**Kick-off: modular control cabinet with drives**

Builders of production machines want one floor-standing cabinet that feeds and controls all axes of a machine, instead of several boxes wired on site. We plan 300 a year at a middle price. We are a sheet-metal and panel-building shop, and cannot pay for dedicated press or rolling tools for large sheet parts.

**Electrical**
- Supply: 3 x 400 V with neutral, 50 Hz, fused on site at 100 A, fault current up to 25 kA. The cable is 5 x 35 mm², about 30 mm thick, and comes from below.
- Three axes of 40 A and three of 8 A, drawing at most 30 kW together.
- Nine small motors and a heater at 400 V, together 30 A.
- Room for at least 100 control devices on 35 mm rails to EN 60715.
- The emergency stop must take the torque off every axis, even if one relay sticks. The supply must be lockable with a padlock.

**Place**
- At most 1.8 m wide, 2.3 m high and 0.7 m deep when shut, everything included.
- At most 500 kg, lifted by crane in one piece.
- At least 150 mm of height for cables under the cabinet's floor.
- No door may swing out more than 0.8 m from the frame's front, and each must open to at least 105 degrees.
- The hall reaches 35 °C, with dust and oil mist. The air inside must stay below 40 °C.
- IP54 when shut, IP20 when open.

**Service**
- Doors open with the customer's 3 mm double-bit key.
- A faulty group of devices must come out for bench repair while its neighbours stay in place.

## Design

## What the supply and the hall ask for

The drives may draw 30 kW. I size their branch for 52 A: √3 x 400 x 52 = 36 kW. The small motors and heater get three feeders of 12, 12 and 9 A, 33 A in all. With 1 A for the 24 V supply and 4 A for cooling, the total is 52 + 33 + 1 + 4 = 90 A, under the site's 100 A fuse.

I estimate the losses inside at 1400 W. The hall is at 35 °C and the inside may reach 40 °C, so only 5 K is left to carry the heat out. That decides the cooling.

The other load cases are the crane lift, at an estimated 450 kg, and the door that carries the cooler.

## Two bays, three doors, one closed air circuit

| Choice | Taken | Alternative | Why it loses |
|---|---|---|---|
| Mains parts | Own bay, 350 wide, beside a main bay of 1200 | One bay of 1550 | One plate of 1540 x 1680 x 3 weighs 61 kg as a blank, against 47 kg for the main bay's, and terminals that stay live ahead of the main switch would sit among the control devices |
| Main doors | Two leaves | One leaf | It would swing out about 1.2 m; 0.8 m is allowed |
| Cooling | Compressor cooler with separate air paths | Filter fans | 3.1 x 1400 / 5 = 870 m³/h of dusty, oily air through the electronics |
| Cooler's place | Outside the right door | Roof | Only 0.3 m is left above the roof, and condensate would stand over live parts |
| Drives | One line module, common DC bars | Six drives with own rectifiers | Six precharge circuits, and no braking energy shared between axes |
| Control devices | Hooked modules on a grid plate | Rails screwed to the plate | Repairs would be done inside the cabinet |

## A frame without rolling tools

Each bay is a welded frame of twelve folded members in 1.5 mm steel, with holes at 25 pitch. The uprights and cross members have a 10 mm high rim for the door gaskets. A corner block 22 thick closes each end of an upright and is tapped M12 for lifting and plinth bolts.

Four eye bolts stand at the outer corners, and two brackets tie the bays over their joint. If only two diagonal eyes carry, each takes 450 / 2 = 225 kg; they are rated 340 kg for an upright pull. The crane therefore needs a spreader beam.

The mounting plates are carried in from the side, 8 mm clear above and below, and set down on the depth members.

## Modules that leave alone

The main plate has 12 mm square holes at 50 pitch. Each module base has four hooks and one screw. It comes off by lifting 6.5 mm and pulling, and the outer modules then shift sideways past the front uprights; neighbours above are at least 8 mm away. Behind its face are 33.5 mm for wiring, and plugged links join most modules.

## Drives on a common link

Four wide units (149) and four narrow ones (49) stand in a row on a 3 mm base. The link has two copper bars of 15 x 4, 13 mm apart. At a 6 mm hole, 36 mm² is left: 60 A / 36 = 1.7 A/mm².

The link's capacitors are 4 x 420 + 3 x 100 = 1980 µF. At 600 V they hold 356 J, so charging heats the precharge resistors by about as much; these bear 500 J.

Nothing else would empty the capacitors after switching off, so each wide unit has a bleed resistor of 150 kΩ across its link bars. The four make 37.5 kΩ and bring the link from 600 to 60 V in 37,500 x 0.00198 x ln 10 = 171 s, or in 228 s if one has failed. They always lose 4 x 2.4 = 10 W. Resistors that did it in 5 s would lose 330 W and would have to be switched.

The line reactor has 18 turns per leg and a 2 mm gap. At 63 A its peak field is µ0 x 18 x 89 / 0.002 = 1.0 T.

## Carrying and locking a door with a cooler on it

The cooler weighs about 40 kg and the right leaf with its fittings about 22 kg, both about 0.3 m from the pins. Over a hinge span of 1.684 m this gives 62 x 9.81 x 0.3 / 1.684 = 108 N of pull at the top hinge if the outer two carry it. A roller rides up on the sill as the door shuts and takes over part of the weight if the door sags.

The left leaf shuts first: a toggle lever throws two rods by 24 mm. The right leaf covers its overlap channel and locks to it at four keepers through one key. The keepers' cones draw the door onto its gasket.

## Making 300 a year

| Pieces | Material | Process, and what it asks |
|---|---|---|
| Frame members | DC01, 1.5 | Punched, folded, welded, powder coated; earth seats masked |
| Panels, roofs, doors | DC01, 1.5 and 2 | Laser cut, folded; reliefs at the corners |
| Corner blocks | S235 | Sawn, milled, tapped |
| Mounting plates | DX51D, 3 | Main plate punched on a turret, infeed plate laser cut; sides folded |
| Module bases, drive cases | DX51D, 1.5 and 1 | Laser cut, folded; screw tabs before their walls |
| Hinges | Cast steel | Investment cast, bores drilled afterwards |
| Lock links and bars | S235, DX51D | Laser cut, the lock bar also folded; the lever is 42CrMo4 |
| DC and link bars | Copper ETP | Sawn or laser cut, drilled, link bars also folded; tinned |
| Heat sinks | 6063-T6 | Extruded, sawn, tapped |
| Link flaps, bar carriers | PC-ABS V0, PBT-GF30 V0 | Moulded with draft; seven of each per cabinet justify small moulds |
| Reactor | Electrical steel, copper strip | Laser-cut laminations, wound coils, varnish |
| Gaskets | Foam | Strip laid round corners, butted and glued |

Bought: rail devices, switchgear, power modules, capacitors, bleed resistors, fans, compressor, coils, latches and fasteners.

## Order of assembly

1. Weld the frames and, on a line-up rod, their hinge halves; then coat them.
2. Fit floors and plates, then join the frames on the plinth.
3. Build modules and drives on the bench. Hang the modules and the empty drive base, then add the drives one by one.
4. Screw down the DC bars, fit the flaps, and wire.
5. Fit walls and roofs.
6. Braze, leak test and charge the cooler before its foam and plastics go in. Fit it to the right door and hang the doors.
7. Test bonding, insulation and the stop circuit.

## Verdict on each target

| Target | Verdict |
|---|---|
| 1.8 x 2.3 x 0.7 m | Met: 1.60 wide over the switch handle, 2.07 high over the lifting brackets, 0.63 deep over the cooler's filter |
| 500 kg | Met on an estimate of 450 kg; to be weighed |
| Crane lift | To be tested |
| 150 mm under the floor | Met: about 190 below the gland |
| Supply cable 5 x 35 mm², 30 mm thick | Met: the gland takes 27 to 35 mm, the terminals 35 mm² |
| Swing 0.8 m, opening 105° | Met: 0.66 m at the left leaf, 120° at all three |
| Site fuse 100 A | Met: 90 A |
| 25 kA | Main and feeder breakers are rated 25 kA; the whole to be tested |
| Axes, 30 kW | Wired for 52 A and 9 A a phase, 36 kW together; heating to be tested |
| Small motors, 30 A | Met: 33 A |
| 100 devices | Met with terminals counted: 117, without end stops and partition plates |
| Below 40 °C inside | To be tested |
| IP54, IP20 | Not met yet: the floor needs gaskets, and the line reactor a cover against touch, as its windings are only varnished; the model has neither. Then to be tested; the other gaskets are squeezed 25 to 40% |
| Stop with a stuck relay | Two torque-off channels, and a check loop that bars restart; to be tested |
| Padlock | Met, at the main switch |
| 3 mm key | Met at the right door and the infeed door; the left door is released from inside |
| Group out, neighbours in place | Met mechanically; fixed wires must still be undone at their terminals |
| Price | Not costed |

One trade-off that I accept, and the doubts and hazards that must be removed before release:
- The cooler gives 1500 W against 1400 W of estimated loss, a thin margin. This stays open: the losses must be added up from the data sheets, the inner blower's 60 W included, and a larger cooler chosen if they exceed 1500 W.
- Missed: a torque-off does not brake the motors, so they coast. Before release, the emergency stop must be changed so that the drives brake the axes first, while the line contactor stays closed to let their energy back into the mains, and the torque and the contactor go off after a fixed time. The model doesn't have this yet. Three things have to be worked out: a signal that tells the control unit to brake, as all six outputs of the safety controller are taken; a way to stop the small motors at once, as their contactors hang on the same two channels as the line contactor; and the fixed time, by trial on the machine.
- After switching off, the link stays above 60 V for about three minutes, a time still to be tested. Before release, a warning label, which the model doesn't have yet, must be put beside the drives: it tells the fitter to wait five minutes, and then to measure the link before touching anything.
- The infeed door opens only while the right door is shut, because that door stands in front of it.
- The floor plates lie metal to metal inside the plinth, so dust may find its way there first. They and the gland plate must get a gasket on their ledges, and the two rear floor plates, which butt together, also a sealing strip between them.

design.py (build123d, millimetres) builds the pieces and their assembly, and ends with product, the parts list, where each made piece names the folder of its shop programs. Its other words: bodies: what moves as one, the first standing still; joins: how the copies of a body hold; joints: a tree, each at 0 in the pose drawn; stops: copies that meet at the end of a range; loops: pins that close a linkage; followers: pushed along until they touch; order: each copy with the way it comes from, and how far; show: about six seconds of the product at work; limbs: a latch, tab or flap that bends as part of its piece; yearly: how many are made in a year; spec: the ratings, loads, sizes and flows of such a product; tools: tool points with their payload; harnesses: wires and cables with their ends, holds and runs, cut to length; tolerances: datums, sizes and fits that matter, by piece. Part 1 of 10:

FILE: design.py
"""Modular control cabinet with drives: a two-door main bay and a narrow infeed bay on one plinth."""

import math
from itertools import pairwise

from build123d import *


# ---------------------------------------------------------------- frames and plinth
WIDTH = 1200
BAY_WIDTH = 350
BAY_X = (WIDTH + BAY_WIDTH) / 2
BAYS = ((0, WIDTH), (BAY_X, BAY_WIDTH))
PLINTH_H = 200
FRAME_H = 1796
FRAME_D = 464  # 500 over doors and rear panel
INSET = 3  # of a frame from the edge of its bay
TOP = PLINTH_H + FRAME_H
MID = PLINTH_H + FRAME_H / 2
SHEET = 1.5
BEND_R = {1: 1, SHEET: 2, 2: 2, 3: 3, 4: 4, 5: 5}  # inside radius for each thickness
PITCH = 25  # of the frame holes
FRAME_SLOT = (10, 12.5)
LAND, RIM_H, POST_W, POST_D = 22, 10, 42, 60  # section: hinge land, sealing rim, width, depth; folded, not rolled
RIM_MID = (LAND + POST_W) / 2
STEP_Y, STEP_H = 35, 60  # inner step of the cross members
STEP_ROW = 50
POST_ROWS, WEB_D = (20, 45), 53  # the pierced web ends short, to clear the punch
MEMBER_H, MEMBER_W, LEDGE, TONGUE = 50, 60, 85, 22  # depth members
MEMBER_ROWS = (24, 49)
LEDGE_ROW = 74
LIP_T = 3  # of a corner block, under the end of the rim
LIFT_AT = (27, 25)  # M12 threads, from the frame's corner
PANEL_ROW = 25  # side panel screws, from the frame's edge
PANEL_SCREWS, REAR_EDGE_SCREWS = (-800, -275, 275, 800), (-190, 190)
PILOT, CLEAR = 4.2, 6.2  # for 5.5 tapping screws
SMALL_PILOT, SMALL_CLEAR = 3.2, 4.6  # for 4.2 tapping screws
STRAP_X, BAY_STRAP_X, REAR_STRAP_Z, SIDE_STRAP_Y, ROOF_STRAP_Y = 500, 50, 500, 100, 150  # earth lugs, from the middle of their members
EARTH_THREAD = 3  # sheet and extruded collar hold three turns of an earthing screw M6
EARTH_POINTS = {"Rear upright": [(POST_ROWS[1], s * REAR_STRAP_Z) for s in (-1, 1)],
                "Cross member": [(s * STRAP_X, STEP_ROW) for s in (-1, 1)], "Infeed cross member": [(s * BAY_STRAP_X, STEP_ROW) for s in (-1, 1)],
                "Depth member": [(MEMBER_ROWS[0], s * SIDE_STRAP_Y) for s in (-1, 1)] + [(MEMBER_ROWS[1], k * ROOF_STRAP_Y) for k in (-1, 0, 1)]}
TIE_SLOT, TIE_SPAN = (3, 7), 9  # a cable tie goes round the bridge between two slots
CORNER_W, CORNER_T, CORNER_OUT = 114, 3, 2.5
COVER_H, COVER_END, COVER_SCREW = 99, 80, 101  # plinth covers: height; end and screw from the corner
SIDE_DEPTH, REAR_DEPTH, REAR_H = 9, 18, 1764
ROOF_GAP, ROOF_LIP = 2.5, 18  # the roof lies on four washers, which set its gasket's squeeze
SPACER_D, SPACER_HOLE, SPACER_HEAD = 8, 9, 13  # screws that cross a gap carry a sleeve as long as the gap and the sheet
GASKET_W, WALL_SEAL_W, COOLER_SEAL_W, GASKET_HOLE = 14, 20, 10, SPACER_D
ROOF_SEAL_W, ROOF_SEAL_IN = 8, 8.5  # on the flat between the members' bends and the roof washers
SQUEEZE, BUTT = 0.25, 0.1  # of a gasket, at least; glue line between its ends
SIDE_EARTH, REAR_EARTH, ROOF_EARTH = (215, 1850), (130, 1520), (140, 140)  # studs, from the outer front corner on the floor
BRACKET_W, BRACKET_H, BRACKET_T, BRACKET_EYE = 106, 68, 4, 38
FLOOR_W, FLOOR_LIP = 104, 12
FLOOR_YS = (113, 247, 351)  # the cables rise between the first two plates, just behind the clamp rail
FOAM_W = FLOOR_YS[1] - FLOOR_YS[0] - FLOOR_W
CABLE_RAIL_X = WIDTH / 2 - INSET - MEMBER_ROWS[1]
COMB_RAIL_Y, CLAMP_RAIL_Y = 282, 157  # their screws
CLAMP_RAIL_W, CLAMP_ROW = 44, -13
EARTH_W, EARTH_T, EARTH_X, EARTH_SPAN, EARTH_RISE, EARTH_BOLTS = 30, 5, 2, 150, 30, (-22, 0, 22)
EARTH_FOOT, EARTH_LEG = EARTH_SPAN / 2 + 12, EARTH_SPAN / 2 - 28
TIE_RAILS = (-675, -375, -25, 225, 550)
GLAND_AT, GLAND_D, GLAND_BORE = (50, 20), 50, 31

# ---------------------------------------------------------------- doors
# A door is drawn shut and from inside: x toward the cabinet's left, y up from mid height, z inward from its outer face.
DOOR_T, DOOR_H, DOOR_LIP, DOOR_FACE = 2, 1792, 14, 18
DOOR_EDGE, DOOR_GAP = 11.5, 2  # from the edge of the bay, and from its middle
HINGE_IN, HINGE_OUT = 8, 23.5  # the pin, from the edge of the bay and in front of the frame
HINGES = {WIDTH: (-842, -280, 280, 842), BAY_WIDTH: (-700, 0, 700)}
KNUCKLE_D, HINGE_H, HINGE_PIN, THRUST_T = 10, 60, 5, 2  # thinner or thicker thrust washers set a door 1.5 down or up
KNUCKLE_BORE, PIN_HEAD, PIN_KNURL, PIN_GRIP = 5.4, (9, 1.8), 10, 0.08  # the play takes up what welding on a line-up rod leaves
FORK_WEB, FORK_FOOT, KNUCKLE_NOSE = 4, 5, 14
DOOR_SWING, LEFT_OPEN, RIGHT_OPEN = 120, 107, 107
CHANNEL_X, CHANNEL_W, CHANNEL_Z, CHANNEL_H = -21, 50, 24, 1702  # overlap channel of the left door: 5 clear of sill and lintel, whose bends lead it in
BAR_W, BAR_H = 22, 16  # door frame
BAR_XS, BAR_Y = (73, 539), 841
BAR_MID = sum(BAR_XS) / 2
LONG_STUDS, SHORT_STUDS, BAR_TIE = (-800, 0, 800), (-225, 225), 550
DOOR_EARTH, COLLAR = (510, 767), 2
POST_FOOT, POST_JOURNAL, LOCK_T = 7.4, 3.6, 3
POST_EYE, LINK_EYE, CRANK_PIN = 8.2, 6.2, 5
POST_STUDS = {"Bar post": (BAR_H - SHEET, BAR_H + 9), "Guide post": (POST_FOOT + POST_JOURNAL, POST_FOOT + POST_JOURNAL + 7.5)}  # M6, from and to
RELIEF_D, RELIEF_W = 4.6, 2  # behind a thread M6
STAKE_D, STAKE_SINK = 5, 7  # pins are riveted flush into a countersink
ROD_D, ROD_Z, ROD_START, ROD_GUIDE = 8, 33, 182, 795
ROD_L, ROD_TIP = CHANNEL_H / 2 - ROD_START, 10
GUIDE_SIZE, GUIDE_BORE, GUIDE_SCREWS = (36, 28, 4), 8.3, [(-13.5, 0), (13.5, 0)]
CRANK, LINK, LEVER_SWING = 30, 90, 70
LEVER_W, STOP_D, STOP_Y = 16, 8, 45
ROD_STROKE = CRANK + LINK - CRANK * math.cos(math.radians(LEVER_SWING)) - math.sqrt(LINK**2 - (CRANK * math.sin(math.radians(LEVER_SWING))) ** 2)
COUPLER_POST = 22  # from the link's pin
GRIP_W, GRIP_H, GRIP_EDGE, GRIP_FLOOR, GRIP_SCREWS = 16, 30, 1.5, 5, (50, 66)
BLOCK_H, BLOCK_SCREW, BLOCK_Y = 24, 21, 22  # centre blocks
BLOCK_SEAT, BLOCK_BORE, BLOCK_MOUTH, BLOCK_RAMP = 4, 8.5, 13, 30
RECESS_W, RECESS_R, RECESS_GAP = CHANNEL_W + 4, 5.5, 1  # round the end of the overlap channel
LINING_T, LINING_H, LINING_GAP = 3, 20, 1.8  # sponge strip in a rebate of the recess, and its room behind the channel
WELL_D = 9  # for the head of a screw 4 or 4.2
LOCK_X, KEY_X, KEY_CRANK = -22, -17, 13  # main lock
LOCK_STROKE = KEY_CRANK * math.sqrt(2)
LOCK_PLAY = 0.7  # of rods and lock bar together: the gaskets push the doors out by it
LOCK_BAR_Z, KEYHOLE, KEYHOLE_SLOT, KEYHOLE_RAMP = POST_FOOT + POST_JOURNAL - LOCK_T - 0.2, 14, 7, 12
KEYHOLE_FLOAT = 3  # keyholes are longer by this each way: the doors lock when one hangs 4 above or below the other
HOUSING_SIZE, HOUSING_EDGE, KEY_BORE, KEY_WELL, KEY_SEAT = (22, 104, 12), 2, 8, 14.5, 3
KEY_TIP, KEY_FACE, KEY_END, KEY_FLATS, CRANK_Z = -11.5, -7, 5.5, 6, 2.7  # along the key insert
KEY_PIN, KEY_BLADE = 3, (10, 2, 3)  # 3 mm double bit
BLIND_THREAD, BLIND_CORE = 7.5, 9.5  # depths of the M4 in the housing
KEY_THREAD, KEY_CORE = 9, 10.5  # and in the insert
KEEPERS, LOCK_POSTS, KEY_SCREWS = (-760, -280, 280, 760), (-720, -240, 240, 720), (-40, 40)
LOCK_BAR_XS, LOCK_BAR_LIP, LOCK_BAR_SLOT = (-12, 16), 11, 10  # the bar floats on its posts, so that it finds the keepers
LATCHES = {"lower latch": -700, "middle latch": 0, "upper latch": 700}  # infeed door
LATCH_X, LATCH_PLAY, BAY_DOOR_EARTH = 103, 0.2, (-90, DOOR_EARTH[1])
LATCH_HOLE, LATCH_FLATS, LATCH_GRIP, LATCH_RAMP, LATCH_SLOT = 22.5, 20.1, 22.7, 3.5, (8, 72)
STOP_BUTTON_AT = (-60, 350)
MAIN_SWITCH_AT, SWITCH_RAIL_H, SWITCH_RAIL_T = (0, TIE_RAILS[3]), 80, 2  # on a rail of the frame; only its handle is on the right side panel
MAIN_SWITCH_SCREWS, HANDLE_SCREWS = [(-24, -24), (24, 24)], [(-24, 24), (24, -24)]
ROLLER_D, ROLLER_BORE, ROLLER_ARM, ROLLER_X, ROLLER_Z = 30, 8, 30, -BAR_MID + 112.5, 18.5
DOOR_SWITCH_X = 450

# ---------------------------------------------------------------- cooler, drawn from outside: x right, y up, z away from the door
COOLER_X = 295
COOLER_W, COOLER_H, COOLER_D, COOLER_BEVEL, COOLER_GAP = 330, 1600, 108, 45, 6
COOLER_STUDS = [(x, y) for x in (-142, 142) for y in (-763, -488, -163, 387, 767)]
STUD_HEAD, STUD_SHOULDER = (13, 1.5), 10
STUD_SEAT = STUD_HEAD[1] + SHEET + COOLER_GAP
POST_STUDS["Cooler stud"] = (STUD_SEAT, STUD_SEAT + 12.5)
INLET_AT, INLET_D = (30, 621), 150
INLET_RIVETS = [(x, INLET_AT[1] + y) for x in (-142, 0, 142) for y in (-112, 112)]
OUTLET_Y, OUTLET_W, OUTLET_H, GRILLE_H = -344, 294, 192, 135
GRILLE_Y = OUTLET_Y - (OUTLET_H - GRILLE_H) / 2
STRIP_Y, STRIP_SCREW, LEAD_AT = 460, 122, (-53, 478)
STRIP_SIZE, STRIP_BOX, STRIP_PLAY = (2 * STRIP_SCREW + 12, 14), (3, 103, 7, 31), 2  # the connection strip stands on the cooler, and looks through a window of the door
STRIP_RISE = COOLER_GAP + DOOR_T
GUARD_SLOT, GUARD_WEB = (24, 4), (2, 1.5)  # ISO 13857: slots of 4 need 2 to the rotor
DUCT_Z, DUCT_YS, TRAY_Y = 38.5, (-180, 502), -465  # inner air duct and drip tray
HOOD_SCREWS = (-700, -220, 650)
SLING_EAR, SLING_EYE = 34, 14  # on top of the case
SEAL_T, SEAL_BITE, SEAL_GRIP, SEAL_SLIT, LOOM_HOLE, DRIP_WELL = 10, 1, 0.5, 0.8, 9, (298, 40)  # between the cabinet's air and the room's
OUTER_BLOWER_AT, BLOWER_D, BLOWER_EARS = (0, -40), 190, [(-104, 0), (104, 0)]
MAT_W, MAT_T, MAT_R, POCKET_H, POCKET_FLANGE = 170, 8, 3, 10, 14  # filter for the room's air
CONDENSER_AT, CONDENSER_EARS = (0, 320), [(x, y) for x in (-145, 145) for y in (-70, 70)]
EVAPORATOR_AT, EVAPORATOR_EARS = (0, -350), [(-100, 108), (100, 108)]
COMPRESSOR_AT, COMPRESSOR_EARS, BUFFER_D, BUFFER_H = (-50, -655), [(-58, -85), (58, -85), (0, 152)], 25, 20
COMPRESSOR_BOX = (-62, 70, 54)  # its terminals
THERMOSTAT_AT, PAN_AT, SMALL_EARS = (-60, 755), (80, -760), [(-48, 0), (48, 0)]
PIPE_X, PIPE_Z, PORT_Z, COIL_TUBE = 128, 76, 42, 9.5
HOT_PORT, SUCTION_PORT, SUCTION_LOOP = (-50, -528), (35, -560), -715
SERVICE_PORT, PRESSURE_PORT, STUB_D = (66, -560), (-124, 474), 6
CONDENSER_PORTS, EVAPORATOR_PORTS = [(-PIPE_X, 450), (PIPE_X, 200)], [(PIPE_X, -275), (PIPE_X, -425)]
DRYER_Y, DRYER_L, SOCKET = 64, 88, 8
HAIRPIN = [(PIPE_X, -255), (0, -255), (0, -225), (PIPE_X, -225)]  # makes the capillary 0.6 m long, which meters the refrigerant for 1500 W
LOOM_WAY, GROMMET_HOLE, COOLER_EARTH, DRAIN_AT, DRAIN_D = (-143, 57), 16, (-120, 690), (PAN_AT[0], 25), 8
PAN_H, OVERFLOW_AT, OVERFLOW_D, FREEBOARD, SPIGOT_L = 44, (25, 30), 10, 10, 14  # a standpipe takes what the pan cannot evaporate
OVERFLOW_HOSE, OVERFLOW_WAY = (14, 110, 9.5), (PAN_AT[0] + OVERFLOW_AT[0], SHEET + OVERFLOW_AT[1])  # the hose's bore is stretched over the spigot

# ---------------------------------------------------------------- mounting plate and modules
# Things on the plate are drawn from the front: x right, y the height above the floor, z out from the plate.
PLATE_Y, PLATE_T, PLATE_H, PLATE_EDGE, PLATE_LIP = 385, 3, 1680, 5, 17
PLATE_LIFT = (FRAME_H - 2 * MEMBER_H - PLATE_H) / 2  # a plate is carried in this far clear above and below, and set down on the depth members
PLATE_MID = PLINTH_H + MEMBER_H + PLATE_H / 2
GRID, GRID_HOLE = 50, 12
GRID_ROWS = range(300, 1901, GRID)
PLATE_BRACKETS, BRACKET_REACH = {WIDTH: (-675, 125, 725), BAY_WIDTH: (-675, 625)}, 55
BASE_D, BASE_LIP = 35, 17  # wiring space behind a module's face
HOOK_LIFT, HOOK_PLAY = 6.5, 0.5  # the upper hooks carry a module, the lower ones only hold it to the plate
RAIL_H = 7.5  # EN 60715 top-hat rail 35 x 7.5
RAIL_SCREW = 25  # twice the least distance of a screw from the rail's end
DUCT_W, DUCT_H, DUCT_PITCH, CROSS_DUCT, LONG_DUCT = 25, 60, 20, 438, 598
ADAPTER_WINDOW, ADAPTER_SIZE, ADAPTER_H, PLUG_H = (22, 68), (28, 75), 30, 10
PLUG_W, PLUG_PITCH, POWER_POLES, SIGNAL_POLES = 15.2, 5.08, 13, 10
PLUG_CELL = 4  # each contact lies deep in a cell of its own, in adapter and plug alike: no finger reaches it when they are parted
# Every power adapter has the same pin-out: the pin of the plug, and where its clamp lies at either end, across and up.
# The phases have the lowest tier to themselves, and an empty pin after each. The two safety channels lie between PE and 0 V, away from 24 V.
PINOUT = {"L1": (1, -9, 8), "L2": (3, 0, 8), "L3": (5, 9, 8),
          "PE": (7, -10, 18), "0V": (10, -3.5, 18), "MAIN_24V": (11, 3.5, 18), "+24V": (12, 10, 18),
          "SAFE_A": (8, -10, 26), "SAFE_B": (9, -3.5, 26), "CHECK": (13, 10, 26)}
INVERTER_AT, INVERTER_EARS = (276, 1518), [(0, -146), (0, 146)]
INVERTER_PORTS, INVERTER_STO = [(40, 78), (40, 55)], (52, -128, 36)  # fieldbus sockets, torque-off terminals
RJ45, MOUTH = (14, 13.5), 2
MOUNT_H = 5
LUG_T, EARTH_SCREWS = 1, {5: 10, 6: 12}
STATION_STEP = 150  # the second I/O station and its terminal module repeat the first
# box: left, right, bottom, top; rails and ducts: x, y, length, turn; adapters and ties: x, y, turn
MODULES = {
    "Control": dict(box=(-575, -75, 1311, 1925), lock=(-150, 1350), rails=[(-325, y, 425, 0) for y in (1833, 1688, 1533, 1390)],
                    ducts=[(-325, y, CROSS_DUCT, 0) for y in (1897, 1766, 1609, 1451, 1327)] + [(x, 1612, LONG_DUCT, 90) for x in (-559, -91)]),
    "Contactor": dict(box=(-575, -75, 1178, 1303), lock=(-100, 1200), rails=[(-332, 1240, 400, 0)], adapters=[(-552, 1250, 0), (-103, 1255, 0)],
                      slots=[(-270, 1276, 50), (-180, 1276, 96)], ties=[(-236, 1288, 90)]),
    "Station": dict(box=(-75, 75, 1526, 1925), lock=(50, 1900), rails=[(0, 1712, 375, 90)]),
    "Terminal": dict(box=(-75, 75, 1178, 1518), lock=(50, 1200), rails=[(0, 1347, 250, 90)], adapters=[(0, 1203, 90)], signal_adapters=[(0, 1495, 90)],
                     ties=[(-59, 1490, 180)]),
    "Supply": dict(box=(225, 575, 1712, 1925), lock=(550, 1900), rails=[(402, 1800, 250, 0)], adapters=[(258, 1805, 0), (545, 1805, 0)]),
    "Inverter": dict(box=(225, 575, 1330, 1704), lock=(550, 1350), rails=[(444, y, 225, 0) for y in (1587, 1458)], adapters=[(515, 1675, 90), (515, 1381, 90)],
                     pilots=[(INVERTER_AT[0] + x, INVERTER_AT[1] + y) for x, y in INVERTER_EARS], ties=[(240, 1440, 180), (380, 1690, 90)]),
    "Starter": dict(box=(275, 575, 1172, 1322), lock=(550, 1300), rails=[(418, 1240, 200, 0)], adapters=[(298, 1228, 0), (541, 1228, 0)]),
    "Interface": dict(box=(-525, 325, 1008, 1164), lock=(300, 1150), rails=[(-82, 1082, 700, 0)], adapters=[(-492, 1070, 0)], feeds=[(292, 1082, 0)],
                      ties=[(-210, 1149, -90), (100, 1149, 90), (-230, 1052, -90), (30, 1052, -90)]),
}
# Infeed plate: the place of each unit and its screws, the rails, and the ties of each cable
INFEED = {"Main breaker": ((0, 1630), [(x, y) for x in (-12.5, 12.5) for y in (-72, 72)]), "Line contactor": ((25, 1415), [(-20, -67), (20, 67)]),
          "Line filter": ((0, 1080), [(x, y) for x in (-40, 40) for y in (-190, 190)]), "Line reactor": ((0, 700), [(x, y) for x in (-75, 75) for y in (-116, 116)]),
          "Precharge fuse": ((-88, 1630), [(0, -50), (0, 50)])}
MAINS_RAIL, PRECHARGE_RAIL, BREAKER_RAIL = (90, 490, 135, 0), (-72, 1415, 135, 0), (0, 1850, 320, 0)
INFEED_TIES = {"switch": [(130, y, 0) for y in (680, 860, 1040)], "breaker": [(125, 1610, 0)], "motors": [(-150, y, 180) for y in (1770, 1540, 1240)],
               "earth": [(-125, y, 180) for y in (900, 640)], "coil": [(-122, y, 0) for y in (1050, 1270)],
               "sensor": [(150, 1660, 180), (150, 1420, 180), (-20, 1310, 90), (-90, 1150, 180)]}
SWITCHGEAR = {"Main breaker": (76, 130, 85), "Line contactor": (55, 120, 125), "Line filter": (100, 360, 150), "Line reactor": (72, 186, 150),
              "Precharge fuse": (54, 80, 66)}  # over the terminals
CLAMP_DEPTH, TAP_Z = 36, 20  # of the wire ways from the front; of the tap-off terminals from the plate
BREAKER_PITCH, COMB_PINS, COMB_PIN, COMB_Z = 18, 13, (4, 1.5), 12
# Line reactor, 63 A: laminations 3UI 114, 18 turns a leg and a gap of 2 give 0.47 mH, a drop of 4% at 1 T
LEG, STACK, AIR_GAP, CORE_Z, CORE_HOLE = 38, 64, 2, 24, 7
LEG_XS, YOKE_Y = (-2 * LEG, 0, 2 * LEG), 2 * LEG + AIR_GAP / 2
CORE_BOLTS = [(x, 0) for x in LEG_XS[::2]]
FORMER_EYE, FORMER_T, FORMER_L, COIL_BUILD, COIL_L = (LEG + 0.6, STACK + 4, 2), 1.5, 112, 6, 102
FORMER_SHIFT = 0.25  # a coil slides on freely, and is bonded against one side of its leg
LAMINATION, COIL_TURNS, COIL_STRIP, COIL_AMPS = 0.5, 18, (10, 2), 63
YOKE_CLAMP, REACTOR_TERMINAL_EARS = (30, 5), [(-44, 0), (44, 0)]
YOKE_CLAMP_Z = CORE_Z + STACK + YOKE_CLAMP[1]

# ---------------------------------------------------------------- drives: x from the middle, y from the underside, z from the back
DRIVE_BOX, DRIVE_BASE_D, DRIVE_BASE_T = (-525, 375, 320, 1000), 18, 3
DRIVE_BASE_SCREWS = [(-500, 350), (350, 350), (-500, 550), (-500, 950), (-450, 950)]
BASE_EARTH, PLATE_EARTHS, DRIVE_EARTH_Y, CABLE_EARTH_Y = (-460, 355), [(-350, 300), (-550, 300), (-550, 1100)], 455, 425
BASE_TIES, BASE_PILOTS = [(-437, 880, 180), (-437, 570, 180), (270, 981, 90), (120, 981, 90)], [(-488, 560), (-488, 585)]
DRIVE_Y, DRIVE_H, DRIVE_D = 545, 380, 270
WIDE, NARROW = 149, 49
CONTROL_X, WIDE_XS, NARROW_XS, LINE_X = -400, (-300, -150, 0, 150), (250, 300, 350), 0
DRIVE_EARS = (-20, 412)
FRONT_H, THIN = 290, 1
LINK_SOCKET_Z, LINK_SOCKET_FOOT, LINK_PORTS = 182, (16, 40), (-16, 0, 16)  # link in, link out, the motor's encoder
FLAP_AXIS, FLAP_T, FLAP_LIP, FLAP_KNUCKLE, FLAP_PLAY, DRAFT = (FRONT_H + 4, DRIVE_D + 2), 2, 30, 7, 0.3, 0.6
FLAP_SWING = round(180 + 2 * math.degrees(math.atan2(FLAP_AXIS[1] - DRIVE_D, DRIVE_H + FLAP_T - FLAP_AXIS[0])), 1)  # until it hangs down on the front
FLAP_PIN, FLAP_EYE, FLAP_LUG = (3.05, 18, 2.3), 3, 6.5  # the coiled pin springs against all four eyes: the flap stays where it is put
CATCH_W, CATCH_T, CATCH_Z, CATCH_BARB, CATCH_SWING = 5, 1.6, 262, 2.3, 3  # the catch lies in a slot too narrow for a finger: a screwdriver frees the flap
SHUT_OFF = 4  # draft of the slot, where the halves of the mould meet
FRONT_NOTCH, FRONT_NOTCHES = (3, 8), (103, 160)
FRONT_TAB_W, FRONT_TAB_YS, FRONT_TAB_SLIT = {WIDE: 16, NARROW: 32}, (6, 22), 1.5  # tabs cut free above the foot screws
CARRY_SLOT, CARRY_SLOT_Y = (18, 6), 418
FLAP_DENT, FLAP_DENT_X = (10, 0.8), 41  # width and depth
LAMP_X, DRIVE_LAMPS, CONTROL_LAMPS = 10, (255, 267), (300, 312, 324, 336)
# Inside the drives
SINK_END, SINK_H, SINK_BASE, SINK_HOLE, FAN_GAP = 360, 60, 10, 4.5, 1  # the fans blow straight into the fins
FIN, FIN_XS = 1.5, {WIDE: (5, 12, 18.5, 25, 32, 39, 46.5, 56.5, 64), NARROW: (5, 15)}  # either side, clear of the screws; the wide sink has 0.095 K/W at 105 m3/h
CAP_Y, CAP_H, CAP_FOOT = 265, 142, 3  # steel sleeves pass through the plastic feet, so that their screws clamp metal alone
CAP_EARS = {WIDE: [(-51.5, 0), (51.5, 0)], NARROW: [(0, -29), (0, 29)]}
CAP_TERMINALS = {WIDE: {-1: (11.5, -11), 1: (-11.5, 11)}, NARROW: {-1: (11.1, 0), 1: (-11.1, 0)}}  # 31.8 and 22.2 apart
PROBE_AT, PACK_SENSOR = (-43, 203), 7  # thermistors: in a wide sink behind the transistors, and inside a six-pack
SINK_TOP = SHEET + SINK_H
SINK_SCREWS = {WIDE: [(0, 53)] + [(x, CAP_Y) for x, _ in CAP_EARS[WIDE]], NARROW: [(0, 53), (0, CAP_Y + CAP_EARS[NARROW][1][1])]}
FANS = {WIDE: (60, 25, 25, [(-33, 34), (33, 34)]), NARROW: (40, 20, 16, [(0, 30)])}  # size, thickness, half the hole pitch, places
POLE = -11.5  # the plus link bar, from the middle; the minus bar mirrors it
BRIDGE_YS, BRIDGE_H, BRIDGE_HOLE = (95, 135, 175), 30, 40
PACK_Y, PACK_HOLE, PACK_H, PACK_GATES, PACK_OUTPUT = 135, 55, 17, (-20, -2, 16), -40
GATE_X, GATE_H, GATE_PAIR, TAB_PITCH = 38.5, 22, 11.5, 5
LINK_W, LINK_T, LINK_RISER = 12, 2, 208
LINK_Z, LINK_TOP = SINK_TOP + BRIDGE_H, SINK_TOP + CAP_H + LINK_T
BUS_YS, BUS_W, BUS_T, BUS_POST = {-1: 320, 1: 348}, 15, 4, 30
BUS_Z, BUS_THREAD, BUS_CORE, LINK_HOLE, BUS_HOLE = LINK_TOP + BUS_POST, 10, 12, 5.5, 6
CARRIER_W, CARRIER_YS, CARRIER_Z, CARRIER_WALL, CARRIER_ROOT = 42, (FRONT_H - 13, DRIVE_H - THIN), 222, 2.5, 0.8
CARRIER_SCREWS, FRONT_SCREW, BOSS_L = [(-15, 231), (15, 231)], (13, 252), 10
FOOT_SCREWS = {WIDE: [(-60, 258), (60, 258)], NARROW: [(0, 258)]}
DECK_LIP, SIDE_COVER_SCREWS, COVER_PILOT, COVER_HOLE, COVER_SINK = 14, [(8, 195), (DRIVE_H - 8, 195), (DRIVE_H / 2, 13)], 1.8, 2.4, 4.4
BOARD_LIFT, BOARD_T, SUPPLY_Z = 6, 1.6, 165  # the 24 V header stands out of the bottom deck
BOARD_RIMS = {"Drive": [(2, 112), (196, 112), (196, 222), (273, 222), (273, 264), (2, 264)], "Control": [(2, 142), (346, 142), (346, 264), (2, 264)]}
BOARD_SCREWS = {"Drive": [(20, 118), (98, 118), (190, 180), (20, 240), (250, 230)], "Control": [(y, z) for y in (22, 160, 290) for z in (148, 240)]}
BOARD_PAD_AT, BOARD_PAD_D = (175, 119), 8  # behind the drive board's free corner, where plugs are pushed on
INSULATOR_AT, INSULATOR_SIZE, INSULATOR_T = (115, 137), (182, 70), 1.2  # between the wall and the board's live part, and 10 past its pins
GATE_SOCKETS = {"UH": 38, "UL": 61, "VL": 79, "VH": 117, "WH": 140, "WL": 163}
LINK_NETS, BUS_NETS, SENSOR_NETS = ("DATA_A", "DATA_B", "SYNC_A", "SYNC_B"), ("BUS_A", "BUS_B"), ("+5V", "GND", "I_U", "I_V", "I_W")
ENCODER_NETS, PANEL_NETS, SERVICE_NETS = ("ENC_A", "ENC_B", "ENC_5V", "GND"), ("+5V", "GND", "SDA", "SCL"), ("RS232_OUT", "RS232_IN", "GND")
HEAT_NETS = ("+3V3", "HEAT")
TERMINAL_Z, TERMINAL_EARS = 218, {WIDE: [(-50, 0), (50, 0)], NARROW: [(0, -25), (0, 25)]}
TERMINAL_WINDOW, TERMINAL_POLES = {WIDE: (74, 24), NARROW: (18, 32)}, {WIDE: [(x, 0) for x in (-24, 0, 24)], NARROW: [(0, z) for z in (-10, 0, 10)]}
DECK_EARTH = {WIDE: (60, 240), NARROW: (10, 165)}
SHIELD_SCREWS, SENSOR_T = [(-35, 163), (35, 163)], 12
PANEL_WINDOWS = (57, 118)  # operator panel and sockets in the control unit's front

# Devices for the rail: width, height, depth from the rail, height of the nose, depth of the shoulders, poles
DEVICES = {
    "End stop": (6, 45, 30, 20, 22, 1), "Partition plate": (3, 85, 48, 60, 40, 0), "Earth terminal": (18, 85, 45, 22, 38, 3),
    "Terminal block": (26, 85, 45, 12, 38, 5), "Fuse terminal": (19, 72, 55, 40, 35, 3), "Mains terminal": (64, 62, 60, 20, 52, 4),
    "Mains earth terminal": (32, 62, 60, 20, 52, 2), "Feeder breaker": (54, 90, 66, 45, 44, 3), "Motor breaker": (54, 90, 66, 45, 44, 3),
    "Cooler breaker": (36, 90, 66, 45, 44, 2), "Mains sensor": (27, 90, 66, 45, 44, 3), "Time relay": (18, 90, 66, 45, 44, 3), "Precharge resistor": (54, 80, 70, 45, 50, 6),
    "Relay module": (25, 95, 70, 36, 45, 4), "Fuse module": (22.5, 105, 110, 80, 80, 3), "Safety relay": (22.5, 105, 110, 62, 85, 4),
    "Safety controller": (135, 115, 115, 66, 85, 24), "Safety expansion": (22.5, 115, 115, 66, 85, 4), "Contactor": (45, 58, 70, 26, 60, 4),
    "Circuit breaker": (36, 90, 66, 45, 44, 2), "Interface module": (76, 70, 40, 16, 32, 14), "Relay card": (27, 85, 55, 30, 40, 5),
    "Station head": (66, 120, 75, 100, 60, 4), "Input module": (30, 120, 75, 66, 62, 4), "Output module": (30, 120, 75, 66, 62, 4),
    "Bus end": (15, 120, 60, 100, 50, 0), "Power supply": (60, 100, 120, 84, 105, 6), "Bus coupler": (62, 98, 90, 60, 70, 8),
    "Motor protector": (45, 97, 85, 45, 62, 3), "Auxiliary switch": (28, 90, 70, 45, 55, 3), "Load relay": (38, 80, 75, 40, 58, 4),
    "Motor starter": (27, 90, 90, 50, 62, 4), "Group protector": (54, 90, 66, 45, 44, 3), "Field terminal": (30, 85, 45, 12, 38, 7),
}

CUT = Mode.SUBTRACT
PLANES = {"X": Plane.YZ, "Y": Plane.XZ, "Z": Plane.XY}
X, Y, Z = Vector(1, 0, 0), Vector(0, 1, 0), Vector(0, 0, 1)
AXES = {"X": X, "Y": Y, "Z": Z}
ORIGIN = [(0, 0)]
BOTH = (-1, 1)


# ================================================================ sketches
def rounds(points, d):
    with BuildSketch() as sketch:
        with Locations(*points):
            Circle(d / 2)
    return sketch.sketch


def oblongs(points, w, h, r=0):
    with BuildSketch() as sketch:
        with Locations(*points):
            RectangleRounded(w, h, r) if r else Rectangle(w, h)
    return sketch.sketch


def slots(points, length, w, turn=0):
    with BuildSketch() as sketch:
        with Locations(*points):
            SlotOverall(length, w, rotation=turn)
    return sketch.sketch


def tie_slots(ties):
    """A pair of slots at each place; unturned, the cable runs along y."""
    with BuildSketch() as sketch:
        with Locations(*[Pos(x, y) * Rot(0, 0, turn) for x, y, turn in ties]):
            with GridLocations(TIE_SPAN, 0, 2, 1):
                Rectangle(*TIE_SLOT)
    return sketch.sketch


def grille(points, d, pitch, web):
    """Round openings, crossed by bars along x."""
    with BuildSketch() as sketch:
        with Locations(*points):
            Circle(d / 2)
            with Locations(*[(0, y) for y in row(d / 2 - pitch / 2, pitch)]):
                Rectangle(d, web, mode=CUT)
    return sketch.sketch


def guard(at, d):
    """A round field of slots that are too narrow for a fingertip."""
    (w, h), (across, up) = GUARD_SLOT, GUARD_WEB
    field = [(x, y) for x in row(d / 2, w + across, True) for y in row(d / 2, h + up) if math.hypot(abs(x) + w / 2, y) < d / 2 + 10]
    return oblongs(about(at, field), w, h)


def outline(points):
    with BuildSketch() as sketch:
        with BuildLine():
            Polyline(*points, close=True)
        make_face()
    return sketch.sketch


def hexagon(flats):
    with BuildSketch() as sketch:
        RegularPolygon(flats / 2, 6, major_radius=False)
    return sketch.sketch


def folded(points, t):
    """Section of sheet t thick that lies left of the line through the points."""
    spots = [Vector(*p) for p in points]
    ways = [(b - a).normalized() for a, b in zip(spots, spots[1:])]
    with BuildSketch() as sketch:
        with BuildLine():
            for side in (0, t):
                last = spots[0] + Z.cross(ways[0]) * side
                for corner, a, b in zip(spots[1:], ways, ways[1:]):
                    hand = math.copysign(1, a.cross(b).Z)
                    radius = BEND_R[t] + (t if hand > 0 else 0)
                    centre = corner - a * radius * math.tan(math.radians(a.get_angle(b)) / 2) + Z.cross(a) * hand * radius
                    arc = [centre - Z.cross(way) * hand * (radius - hand * side) for way in (a, (a + b).normalized(), b)]
                    Line(last, arc[0])
                    ThreePointArc(*arc)
                    last = arc[2]
                Line(last, spots[-1] + Z.cross(ways[-1]) * side)
            for end in (0, -1):
                Line(spots[end], spots[end] + Z.cross(ways[end]) * t)
        make_face()
    return sketch.sketch


def row(reach, pitch=PITCH, between=False):
    """Places at even pitch within reach of the middle: through it, or halfway between those."""
    count = int(reach // pitch) + 1
    return [at for k in range(-count, count + 1) if abs(at := (k + 0.5 * between) * pitch) <= reach]


def about(at, points):
    return [(at[0] + x, at[1] + y) for x, y in points]


def corners(at, size, edge=5):
    return about(at, [(i * (size[0] / 2 - edge), k * (size[1] / 2 - edge)) for i in BOTH for k in BOTH])


def ends(x, y, length, turn):
    """The two screws of a rail or duct."""
    reach = max(row(length / 2 - RAIL_SCREW / 2))
    return [(x, y + s * reach) if turn else (x + s * reach, y) for s in BOTH]


# ================================================================ features, used inside BuildPart
def prism(axis, sketch, start, end, mode=Mode.ADD):
    """Extrudes a sketch along an axis. It lies on the other two: X: y, z; Y: x, z; Z: x, y."""
    return extrude((Pos(AXES[axis] * start) * PLANES[axis].location * sketch).faces(), end - start, AXES[axis], mode=mode)


def pierce(*patterns):
    """Punches several patterns at once, each an axis, a sketch, a start and an end."""
    add([punch for pattern in patterns for punch in prism(*pattern, Mode.PRIVATE).solids()], mode=CUT)


def holes(axis, points, d, start, end):
    prism(axis, rounds(points, d), start, end, CUT)


def earth_collars(axis, piece, face, hand):
    """Holes that are extruded away from a face and tapped M6."""
    span = sorted((face, face + hand * EARTH_THREAD))
    prism(axis, rounds(EARTH_POINTS[piece], 6 + SHEET), *span)
    holes(axis, EARTH_POINTS[piece], 6, *span)


def block(x0, x1, y0, y1, z0, z1, mode=Mode.ADD):
    with Locations(((x0 + x1) / 2, (y0 + y1) / 2, (z0 + z1) / 2)):
        Box(abs(x1 - x0), abs(y1 - y0), abs(z1 - z0), mode=mode)


def turned(profile, mode=Mode.ADD, at=(0, 0)):
    """Revolves a profile of (radius, z) about an axis along z."""
    revolve((Pos(*at) * Plane.XZ.location * outline(profile)).faces(), Axis((*at, 0), Z), mode=mode)


def channel(w, depth, t, middle=0):
    return folded([(middle - w / 2, depth), (middle - w / 2, 0), (middle + w / 2, 0), (middle + w / 2, depth)], t)


def arch(w, top, foot, t):
    return folded([(w / 2, foot), (w / 2, top), (-w / 2, top), (-w / 2, foot)], t)


def relief_of(t):
    """How far a corner's relief reaches from the outer face: half a thickness past the bend."""
    return BEND_R[t] + 1.5 * t


def pan(w, h, depth, t, x=0):
    """A panel on z = 0 with four edges folded up and a relief in each corner."""
    relief = relief_of(t)
    prism("Y", channel(w, depth, t, x), relief - h / 2, h / 2 - relief)
    prism("X", channel(h, depth, t), x + relief - w / 2, x + w / 2 - relief)
    prism("Z", oblongs([(x + s * (w - t) / 2, 0) for s in BOTH], t, h), relief, depth)
    prism("Z", oblongs([(x, s * (h - t) / 2) for s in BOTH], w - 2 * t - 1, t), relief, depth)


# ================================================================ frame
RIM_SECTION = [(0, POST_D), (0, 0), (LAND, 0), (LAND, -RIM_H), (POST_W, -RIM_H)]


def half(width):
    return width / 2 - INSET


def upright(front):
    reach, web = FRAME_H / 2 - LAND, (POST_W - SHEET, POST_W)
    with BuildPart() as part:
        prism("Z", folded(RIM_SECTION + [(POST_W, WEB_D)], SHEET), -reach, reach)
        holes("X", [(PANEL_ROW, z) for z in PANEL_SCREWS], PILOT, 0, SHEET)
        holes("X", [(POST_ROWS[1], s * z) for z in TIE_RAILS for s in BOTH], PILOT, 0, SHEET)
        if front:  # slots for the tongues of quarter-turn latches
            prism("X", oblongs([(LATCH_GRIP - LATCH_PLAY - DOOR_FACE + LATCH_SLOT[0] / 2, z) for z in LATCHES.values()], *LATCH_SLOT), *web, CUT)
        else:
            holes("Y", [(RIM_MID, z) for z in PANEL_SCREWS], PILOT, -RIM_H, 0)
            earth_collars("X", "Rear upright", POST_W, -1)
        pierce(("X", oblongs([(y, z) for y in POST_ROWS for z in row(reach - 20, between=True)], *FRAME_SLOT), *web),
               ("X", rounds([(POST_ROWS[1], z) for z in row(reach - 20)], PILOT), *web))
    return part.part


def make_front_upright():
    return upright(True)


def make_rear_upright():
    return upright(False)


def cross_member(width, piece):
    reach, ledge = half(width) - POST_W, half(width) - LEDGE - 1
    section = RIM_SECTION + [(POST_W, STEP_Y), (STEP_H, STEP_Y), (STEP_H, POST_D)]
    with BuildPart() as part:
        prism("X", folded([(y, z) for z, y in reversed(section)], SHEET), -reach, reach)
        block(-ledge, ledge, POST_D, POST_D + 15, 0, SHEET)  # ledge under the floor
        if piece == "Cross member":  # for the centre block, either way up
            holes("Z", [(k * 2 * BLOCK_SCREW, BLOCK_Y) for k in (-1, 0, 1)], SMALL_PILOT, POST_W - SHEET, POST_W)
        if piece == "Rear cross member":
            holes("Y", [(x, RIM_MID) for x in REAR_EDGE_SCREWS], PILOT, -RIM_H, 0)
        else:
            earth_collars("Y", piece, STEP_Y, 1)
        pierce(("Z", oblongs([(x, STEP_ROW) for x in row(reach - 15, between=True)], *FRAME_SLOT[::-1]), STEP_H - SHEET, STEP_H),
               ("Y", rounds([(x, STEP_ROW) for x in row(reach - 15)], PILOT), STEP_Y, STEP_Y + SHEET))
    return part.part


def make_cross_member():
    return cross_member(WIDTH, "Cross member")


def make_rear_cross_member():
    return cross_member(WIDTH, "Rear cross member")


def make_infeed_cross_member():
    return cross_member(BAY_WIDTH, "Infeed cross member")


def make_depth_member():
    reach = FRAME_D / 2 - POST_D
    with BuildPart() as part:
        prism("Y", folded([(MEMBER_W, MEMBER_H), (0, MEMBER_H), (0, 0), (LEDGE, 0)], SHEET), -reach, reach)
        block(POST_W, MEMBER_W, -reach - TONGUE, reach + TONGUE, MEMBER_H - SHEET, MEMBER_H)  # tongues, welded to the uprights' webs
        prism("Z", oblongs([(x, y) for x in MEMBER_ROWS for y in row(reach - 15, between=True)], *FRAME_SLOT), MEMBER_H - SHEET, MEMBER_H, CUT)
        holes("Z", [(x, y) for x in MEMBER_ROWS for y in row(reach - 15)], PILOT, MEMBER_H - SHEET, MEMBER_H)
        holes("Z", sorted({(LEDGE_ROW, s * (y - FRAME_D / 2)) for y in FLOOR_YS for s in BOTH}), PILOT, 0, SHEET)
        earth_collars("Z", "Depth member", MEMBER_H, -1)
    return part.part


def corner_block(hand):
    """Closes the end of an upright and takes an eye bolt or a plinth bolt"""
    with BuildPart() as part:
        block(0, hand * POST_W, 0, POST_D, 0, LAND)
        block(hand * LAND, hand * POST_W, -RIM_H, 0, LAND - LIP_T, LAND)
        holes("Z", [(hand * LIFT_AT[0], LIFT_AT[1])], 12, 0, LAND)
    return part.part


def make_left_corner_block():
    return corner_block(1)


def make_right_corner_block():
    return corner_block(-1)


def make_baying_plate():
    """Ties the depth members of the two bays together"""
    reach = INSET + MEMBER_ROWS[0]
    with BuildPart() as part:
        prism("Z", oblongs(ORIGIN, 2 * reach + 24, 24, 3), 0, 3)
        holes("Z", [(-reach, 0), (reach, 0)], CLEAR, 0, 3)
    return part.part


def make_tie_rail():
    reach = FRAME_D / 2 - POST_ROWS[1]
    with BuildPart() as part:
        prism("X", oblongs(ORIGIN, 2 * reach + 20, 24, 2), -SHEET, 0)
        holes("X", [(-reach, 0), (reach, 0)], CLEAR, -SHEET, 0)
        prism("X", slots([(y, 0) for y in row(reach - 30)], 12, 6), -SHEET, 0, CUT)
    return part.part


def make_switch_rail():
    """Carries the main switch and its wires, so that the side panel comes off without them"""
    reach = FRAME_D / 2 - POST_ROWS[1]
    with BuildPart() as part:
        prism("Z", oblongs(ORIGIN, 2 * reach + 20, SWITCH_RAIL_H, 3), -SWITCH_RAIL_T, 0)
        holes("Z", [(-reach, 0), (reach, 0)], CLEAR, -SWITCH_RAIL_T, 0)
        holes("Z", ORIGIN, 13, -SWITCH_RAIL_T, 0)
        holes("Z", MAIN_SWITCH_SCREWS + HANDLE_SCREWS, SMALL_CLEAR, -SWITCH_RAIL_T, 0)
        prism("Z", slots([(x, 0) for x in row(reach - 30) if abs(x) > 2 * PITCH], 12, 6), -SWITCH_RAIL_T, 0, CUT)
    return part.part


# ================================================================ plinth, floor, roof and walls
def make_plinth_corner():
    reach, relief = PLINTH_H / 2, relief_of(CORNER_T)
    with BuildPart() as part:
        prism("Z", folded([(0, CORNER_W), (0, 0), (CORNER_W, 0)], CORNER_T), relief - reach, reach - relief)
        prism("X", folded([(50, reach), (0, reach), (0, -reach), (50, -reach)], CORNER_T), relief, CORNER_W)
        block(0, CORNER_T, relief, CORNER_W, -reach, reach)
        holes("Z", about(LIFT_AT, [(CORNER_OUT, 0)]), 13.5, -reach, reach)  # frame above, floor anchor below
        for axis in "XY":
            holes(axis, [(COVER_SCREW, s * reach / 2) for s in BOTH], 5, 0, CORNER_T)
    return part.part


def plinth_cover(reach):
    with BuildPart() as part:
        prism("X", channel(COVER_H, 15, SHEET), CORNER_W + 3 - reach, reach - CORNER_W - 3)
        block(COVER_END - reach, reach - COVER_END, relief_of(SHEET) - COVER_H / 2, COVER_H / 2 - relief_of(SHEET), 0, SHEET)
        for s in BOTH:  # flat ends lie on the corners
            block(s * (reach - CORNER_W - 1), s * (reach - COVER_END), -COVER_H / 2, COVER_H / 2, 0, SHEET)
        holes("Z", [(s * (reach - COVER_SCREW), 0) for s in BOTH], CLEAR, 0, SHEET)
    return part.part


def make_plinth_cover():
    return plinth_cover(half(WIDTH) + CORNER_OUT)


def make_infeed_plinth_cover():
    return plinth_cover(half(BAY_WIDTH) + CORNER_OUT)


def make_side_plinth_cover():
    return plinth_cover(FRAME_D / 2)


def make_floor_plate():
    reach = half(WIDTH) - MEMBER_W - 3
    with BuildPart() as part:
        prism("X", channel(FLOOR_W, FLOOR_LIP, SHEET), -reach, reach)
        holes("Z", [(s * (half(WIDTH) - LEDGE_ROW), 0) for s in BOTH], CLEAR, 0, SHEET)
    return part.part


GLAND_PLATE_SCREWS = [(i * (half(BAY_WIDTH) - LEDGE_ROW), k * (FRAME_D / 2 - FLOOR_YS[0])) for i in BOTH for k in BOTH]


def make_gland_plate():
    reach = half(BAY_WIDTH) - MEMBER_W - 3
    with BuildPart() as part:
        prism("X", channel(FRAME_D - 2 * POST_D - 2, FLOOR_LIP, SHEET), -reach, reach)
        holes("Z", GLAND_PLATE_SCREWS, CLEAR, 0, SHEET)
        holes("Z", [GLAND_AT], GLAND_D + 0.3, 0, SHEET)  # gland hole M50
    return part.part


def make_cable_entry_foam():
    reach = half(WIDTH) - MEMBER_W - 3
    with BuildPart() as part:
        block(-reach, reach, -FOAM_W / 2, FOAM_W / 2, 0, FLOOR_LIP)
    return part.part


def lift_points(width):
    return [(i * (half(width) - LIFT_AT[0]), k * (FRAME_D / 2 - LIFT_AT[1])) for i in BOTH for k in BOTH]


def roof(width):
    with BuildPart() as part:
        prism("X", arch(FRAME_D + 4, SHEET, SHEET - ROOF_LIP, SHEET), -half(width) - 2, half(width) + 2)
        holes("Z", lift_points(width), 13.5, 0, SHEET)
    return part.part


def make_roof():
    return roof(WIDTH)


def make_infeed_roof():
    return roof(BAY_WIDTH)


def make_lifting_bracket():
    w, t = BRACKET_W / 2, BRACKET_T
    with BuildPart() as part:
        prism("X", folded([(-2, BRACKET_H), (-2, 0), (48, 0)], t), -w, w)
        for s in BOTH:
            prism("Y", outline([(s * w, BRACKET_H - 20), (s * w, BRACKET_H), (s * (w - 20), BRACKET_H)]), -2, t, CUT)
        holes("Y", [(0, BRACKET_H - 10 - BRACKET_EYE / 2)], BRACKET_EYE, -2, t)
        holes("Z", [(s * (INSET + LIFT_AT[0]), LIFT_AT[1]) for s in BOTH], 13.5, 0, t)
    return part.part


SIDE_SCREWS = [(s * (FRAME_D / 2 - PANEL_ROW), y) for s in BOTH for y in PANEL_SCREWS]


def side_panel(switch):
    with BuildPart() as part:
        pan(FRAME_D - 6, FRAME_H - 6, SIDE_DEPTH, SHEET)
        holes("Z", SIDE_SCREWS, SPACER_HOLE, 0, SHEET)
        if switch:
            holes("Z", [MAIN_SWITCH_AT], 13, 0, SHEET)
            holes("Z", about(MAIN_SWITCH_AT, HANDLE_SCREWS), SMALL_PILOT, 0, SHEET)
    return part.part


def make_left_side_panel():
    return side_panel(False)


def make_right_side_panel():
    return side_panel(True)

def rear_screws(width):
    edges = [(x, s * (FRAME_H / 2 - RIM_MID)) for s in BOTH for x in REAR_EDGE_SCREWS if width == WIDTH]
    return [(s * (half(width) - RIM_MID), y) for s in BOTH for y in PANEL_SCREWS] + edges


def rear_panel(width):
    with BuildPart() as part:
        pan(width - 2 * DOOR_EDGE, REAR_H, REAR_DEPTH, SHEET)
        holes("Z", rear_screws(width), SPACER_HOLE, 0, SHEET)
    return part.part


def make_rear_panel():
    return rear_panel(WIDTH)


def make_infeed_rear_panel():
    return rear_panel(BAY_WIDTH)


def gasket(w, h, gap, band=GASKET_W, screws=(), returns=0, play=0):
    """Sponge strip laid round a middle line of w x h and butted, at its free thickness: the gap that it seals squeezes it."""
    t = 2 * math.ceil(gap / (1 - SQUEEZE) / 2) + math.ceil(play)
    with BuildPart() as part:
        with BuildSketch():
            RectangleRounded(w + band, h + band, 1.5 * band)
            RectangleRounded(w - band, h - band, 0.5 * band, mode=CUT)
        extrude(amount=t)
        if screws:
            holes("Z", screws, GASKET_HOLE, 0, t)
        if returns:  # one side is open, but for its two ends
            block(-w, 0, returns - h / 2, h / 2 - returns, 0, t, CUT)
        else:
            block(-BUTT / 2, BUTT / 2, -h, 0, 0, t, CUT)
    return part.part


RIM_HEIGHT, RIM_WIDTH, BAY_RIM_WIDTH = (size - 2 * RIM_MID for size in (FRAME_H, 2 * half(WIDTH), 2 * half(BAY_WIDTH)))
DOOR_SEAL_GAP, REAR_SEAL_GAP = DOOR_FACE - RIM_H - DOOR_T, REAR_DEPTH - RIM_H - SHEET
LEFT_SEAL = (DOOR_GAP + DOOR_T - SEAL_GRIP + GASKET_W / 2, RIM_WIDTH / 2)  # its ends turn in along the overlap channel, onto the centre blocks
RIGHT_SEAL = (-RIM_WIDTH / 2, CHANNEL_X - CHANNEL_W / 2 + DOOR_T / 2)
SEALS = {
    "Side": dict(w=FRAME_D - 2 * PANEL_ROW, h=FRAME_H - 2 * PANEL_ROW, gap=SIDE_DEPTH - SHEET, band=WALL_SEAL_W, screws=SIDE_SCREWS),
    "Baying": dict(w=FRAME_D - 2 * PANEL_ROW, h=FRAME_H - 2 * PANEL_ROW, gap=2 * INSET),
    "Rear": dict(w=RIM_WIDTH, h=RIM_HEIGHT, gap=REAR_SEAL_GAP, band=WALL_SEAL_W, screws=rear_screws(WIDTH)),
    "Infeed rear": dict(w=BAY_RIM_WIDTH, h=RIM_HEIGHT, gap=REAR_SEAL_GAP, band=WALL_SEAL_W, screws=rear_screws(BAY_WIDTH)),
    "Roof": dict(w=2 * (half(WIDTH) - ROOF_SEAL_IN), h=FRAME_D - 2 * ROOF_SEAL_IN, gap=ROOF_GAP, band=ROOF_SEAL_W),
    "Infeed roof": dict(w=2 * (half(BAY_WIDTH) - ROOF_SEAL_IN), h=FRAME_D - 2 * ROOF_SEAL_IN, gap=ROOF_GAP, band=ROOF_SEAL_W),
    "Left door": dict(w=LEFT_SEAL[1] - LEFT_SEAL[0], h=RIM_HEIGHT, gap=DOOR_SEAL_GAP, play=LOCK_PLAY, returns=POST_W - RIM_MID + BLOCK_H),
    "Right door": dict(w=RIGHT_SEAL[1] - RIGHT_SEAL[0], h=RIM_HEIGHT, gap=DOOR_SEAL_GAP, play=LOCK_PLAY),
    "Infeed door": dict(w=BAY_RIM_WIDTH, h=RIM_HEIGHT, gap=DOOR_SEAL_GAP, play=LATCH_PLAY),
    "Cooler": dict(w=COOLER_W - 19, h=COOLER_H - 16, gap=COOLER_GAP, band=COOLER_SEAL_W),
}


def make_side_gasket():
    return gasket(**SEALS["Side"])


def make_baying_gasket():
    return gasket(**SEALS["Baying"])


def make_rear_gasket():
    return gasket(**SEALS["Rear"])


def make_infeed_rear_gasket():
    return gasket(**SEALS["Infeed rear"])


def make_roof_gasket():
    return gasket(**SEALS["Roof"])


def make_infeed_roof_gasket():
    return gasket(**SEALS["Infeed roof"])


def make_left_door_gasket():
    return gasket(**SEALS["Left door"])


def make_right_door_gasket():
    return gasket(**SEALS["Right door"])


def make_infeed_door_gasket():
    return gasket(**SEALS["Infeed door"])


def make_cooler_gasket():
    return gasket(**SEALS["Cooler"])


def make_comb_rail():
    """Angle with windows for cable ties."""
    with BuildPart() as part:
        prism("X", folded([(-20, 44), (-20, 0), (12, 0)], SHEET), -CABLE_RAIL_X - 10, CABLE_RAIL_X + 10)
        prism("Y", oblongs([(x, 18) for x in row(CABLE_RAIL_X - 20, GRID, True)], 40, 15, 2), -20, -18, CUT)
        holes("Z", [(s * CABLE_RAIL_X, 0) for s in BOTH], CLEAR, 0, SHEET)
    return part.part


def make_clamp_rail():
    with BuildPart() as part:
        prism("X", channel(CLAMP_RAIL_W, 14, SHEET, CLAMP_ROW), -CABLE_RAIL_X - 10, CABLE_RAIL_X + 10)
        holes("Z", [(s * CABLE_RAIL_X, 0) for s in BOTH], CLEAR, 0, SHEET)
        holes("Z", [(x, CLAMP_ROW) for x in row(CABLE_RAIL_X - 40, GRID)], PILOT, 0, SHEET)
    return part.part


def make_earth_bar():
    """Flat copper, bonded to the frame by its feet and tapped for lugs M8."""
    foot, leg, top = EARTH_FOOT, EARTH_LEG, EARTH_RISE - EARTH_T
    with BuildPart() as part:
        prism("X", folded([(-foot, 0), (-leg, 0), (-leg, top), (leg, top), (leg, 0), (foot, 0)], EARTH_T), EARTH_X - EARTH_W / 2, EARTH_X + EARTH_W / 2)
        holes("Z", [(0, s * EARTH_SPAN / 2) for s in BOTH], CLEAR, 0, EARTH_T)
        holes("Z", [(EARTH_X, y) for y in EARTH_BOLTS], 8, top, EARTH_RISE)
    return part.part


# ================================================================ mounting plates and module bases
def plate_screws(width):
    return [(s * (half(width) - POST_W - BRACKET_REACH), MID + y) for s in BOTH for y in PLATE_BRACKETS[width]]


def plate(width, openings):
    """A mounting plate with its sides folded back; the openings are wires, at their height above the floor."""
    reach = width / 2 - PLATE_EDGE
    flat = reach - 3 * PLATE_T
    openings = openings + [Pos(*p) * Wire.make_circle(3.5) for p in plate_screws(width)]
    with BuildPart() as part:
        extrude(Face(Wire.make_rect(2 * flat, PLATE_H), [Pos(0, -PLATE_MID) * wire for wire in openings]), PLATE_T, -Z)
        lips = [folded([(reach, -PLATE_LIP), (reach, 0), (flat, 0)], PLATE_T), folded([(-flat, 0), (-reach, 0), (-reach, -PLATE_LIP)], PLATE_T)]
        prism("Y", Sketch([lip.face() for lip in lips]), -PLATE_H / 2, PLATE_H / 2)
    return part.part


LOCKS = [layout["lock"] for layout in MODULES.values()] + about((STATION_STEP, 0), [MODULES[name]["lock"] for name in ("Station", "Terminal")])
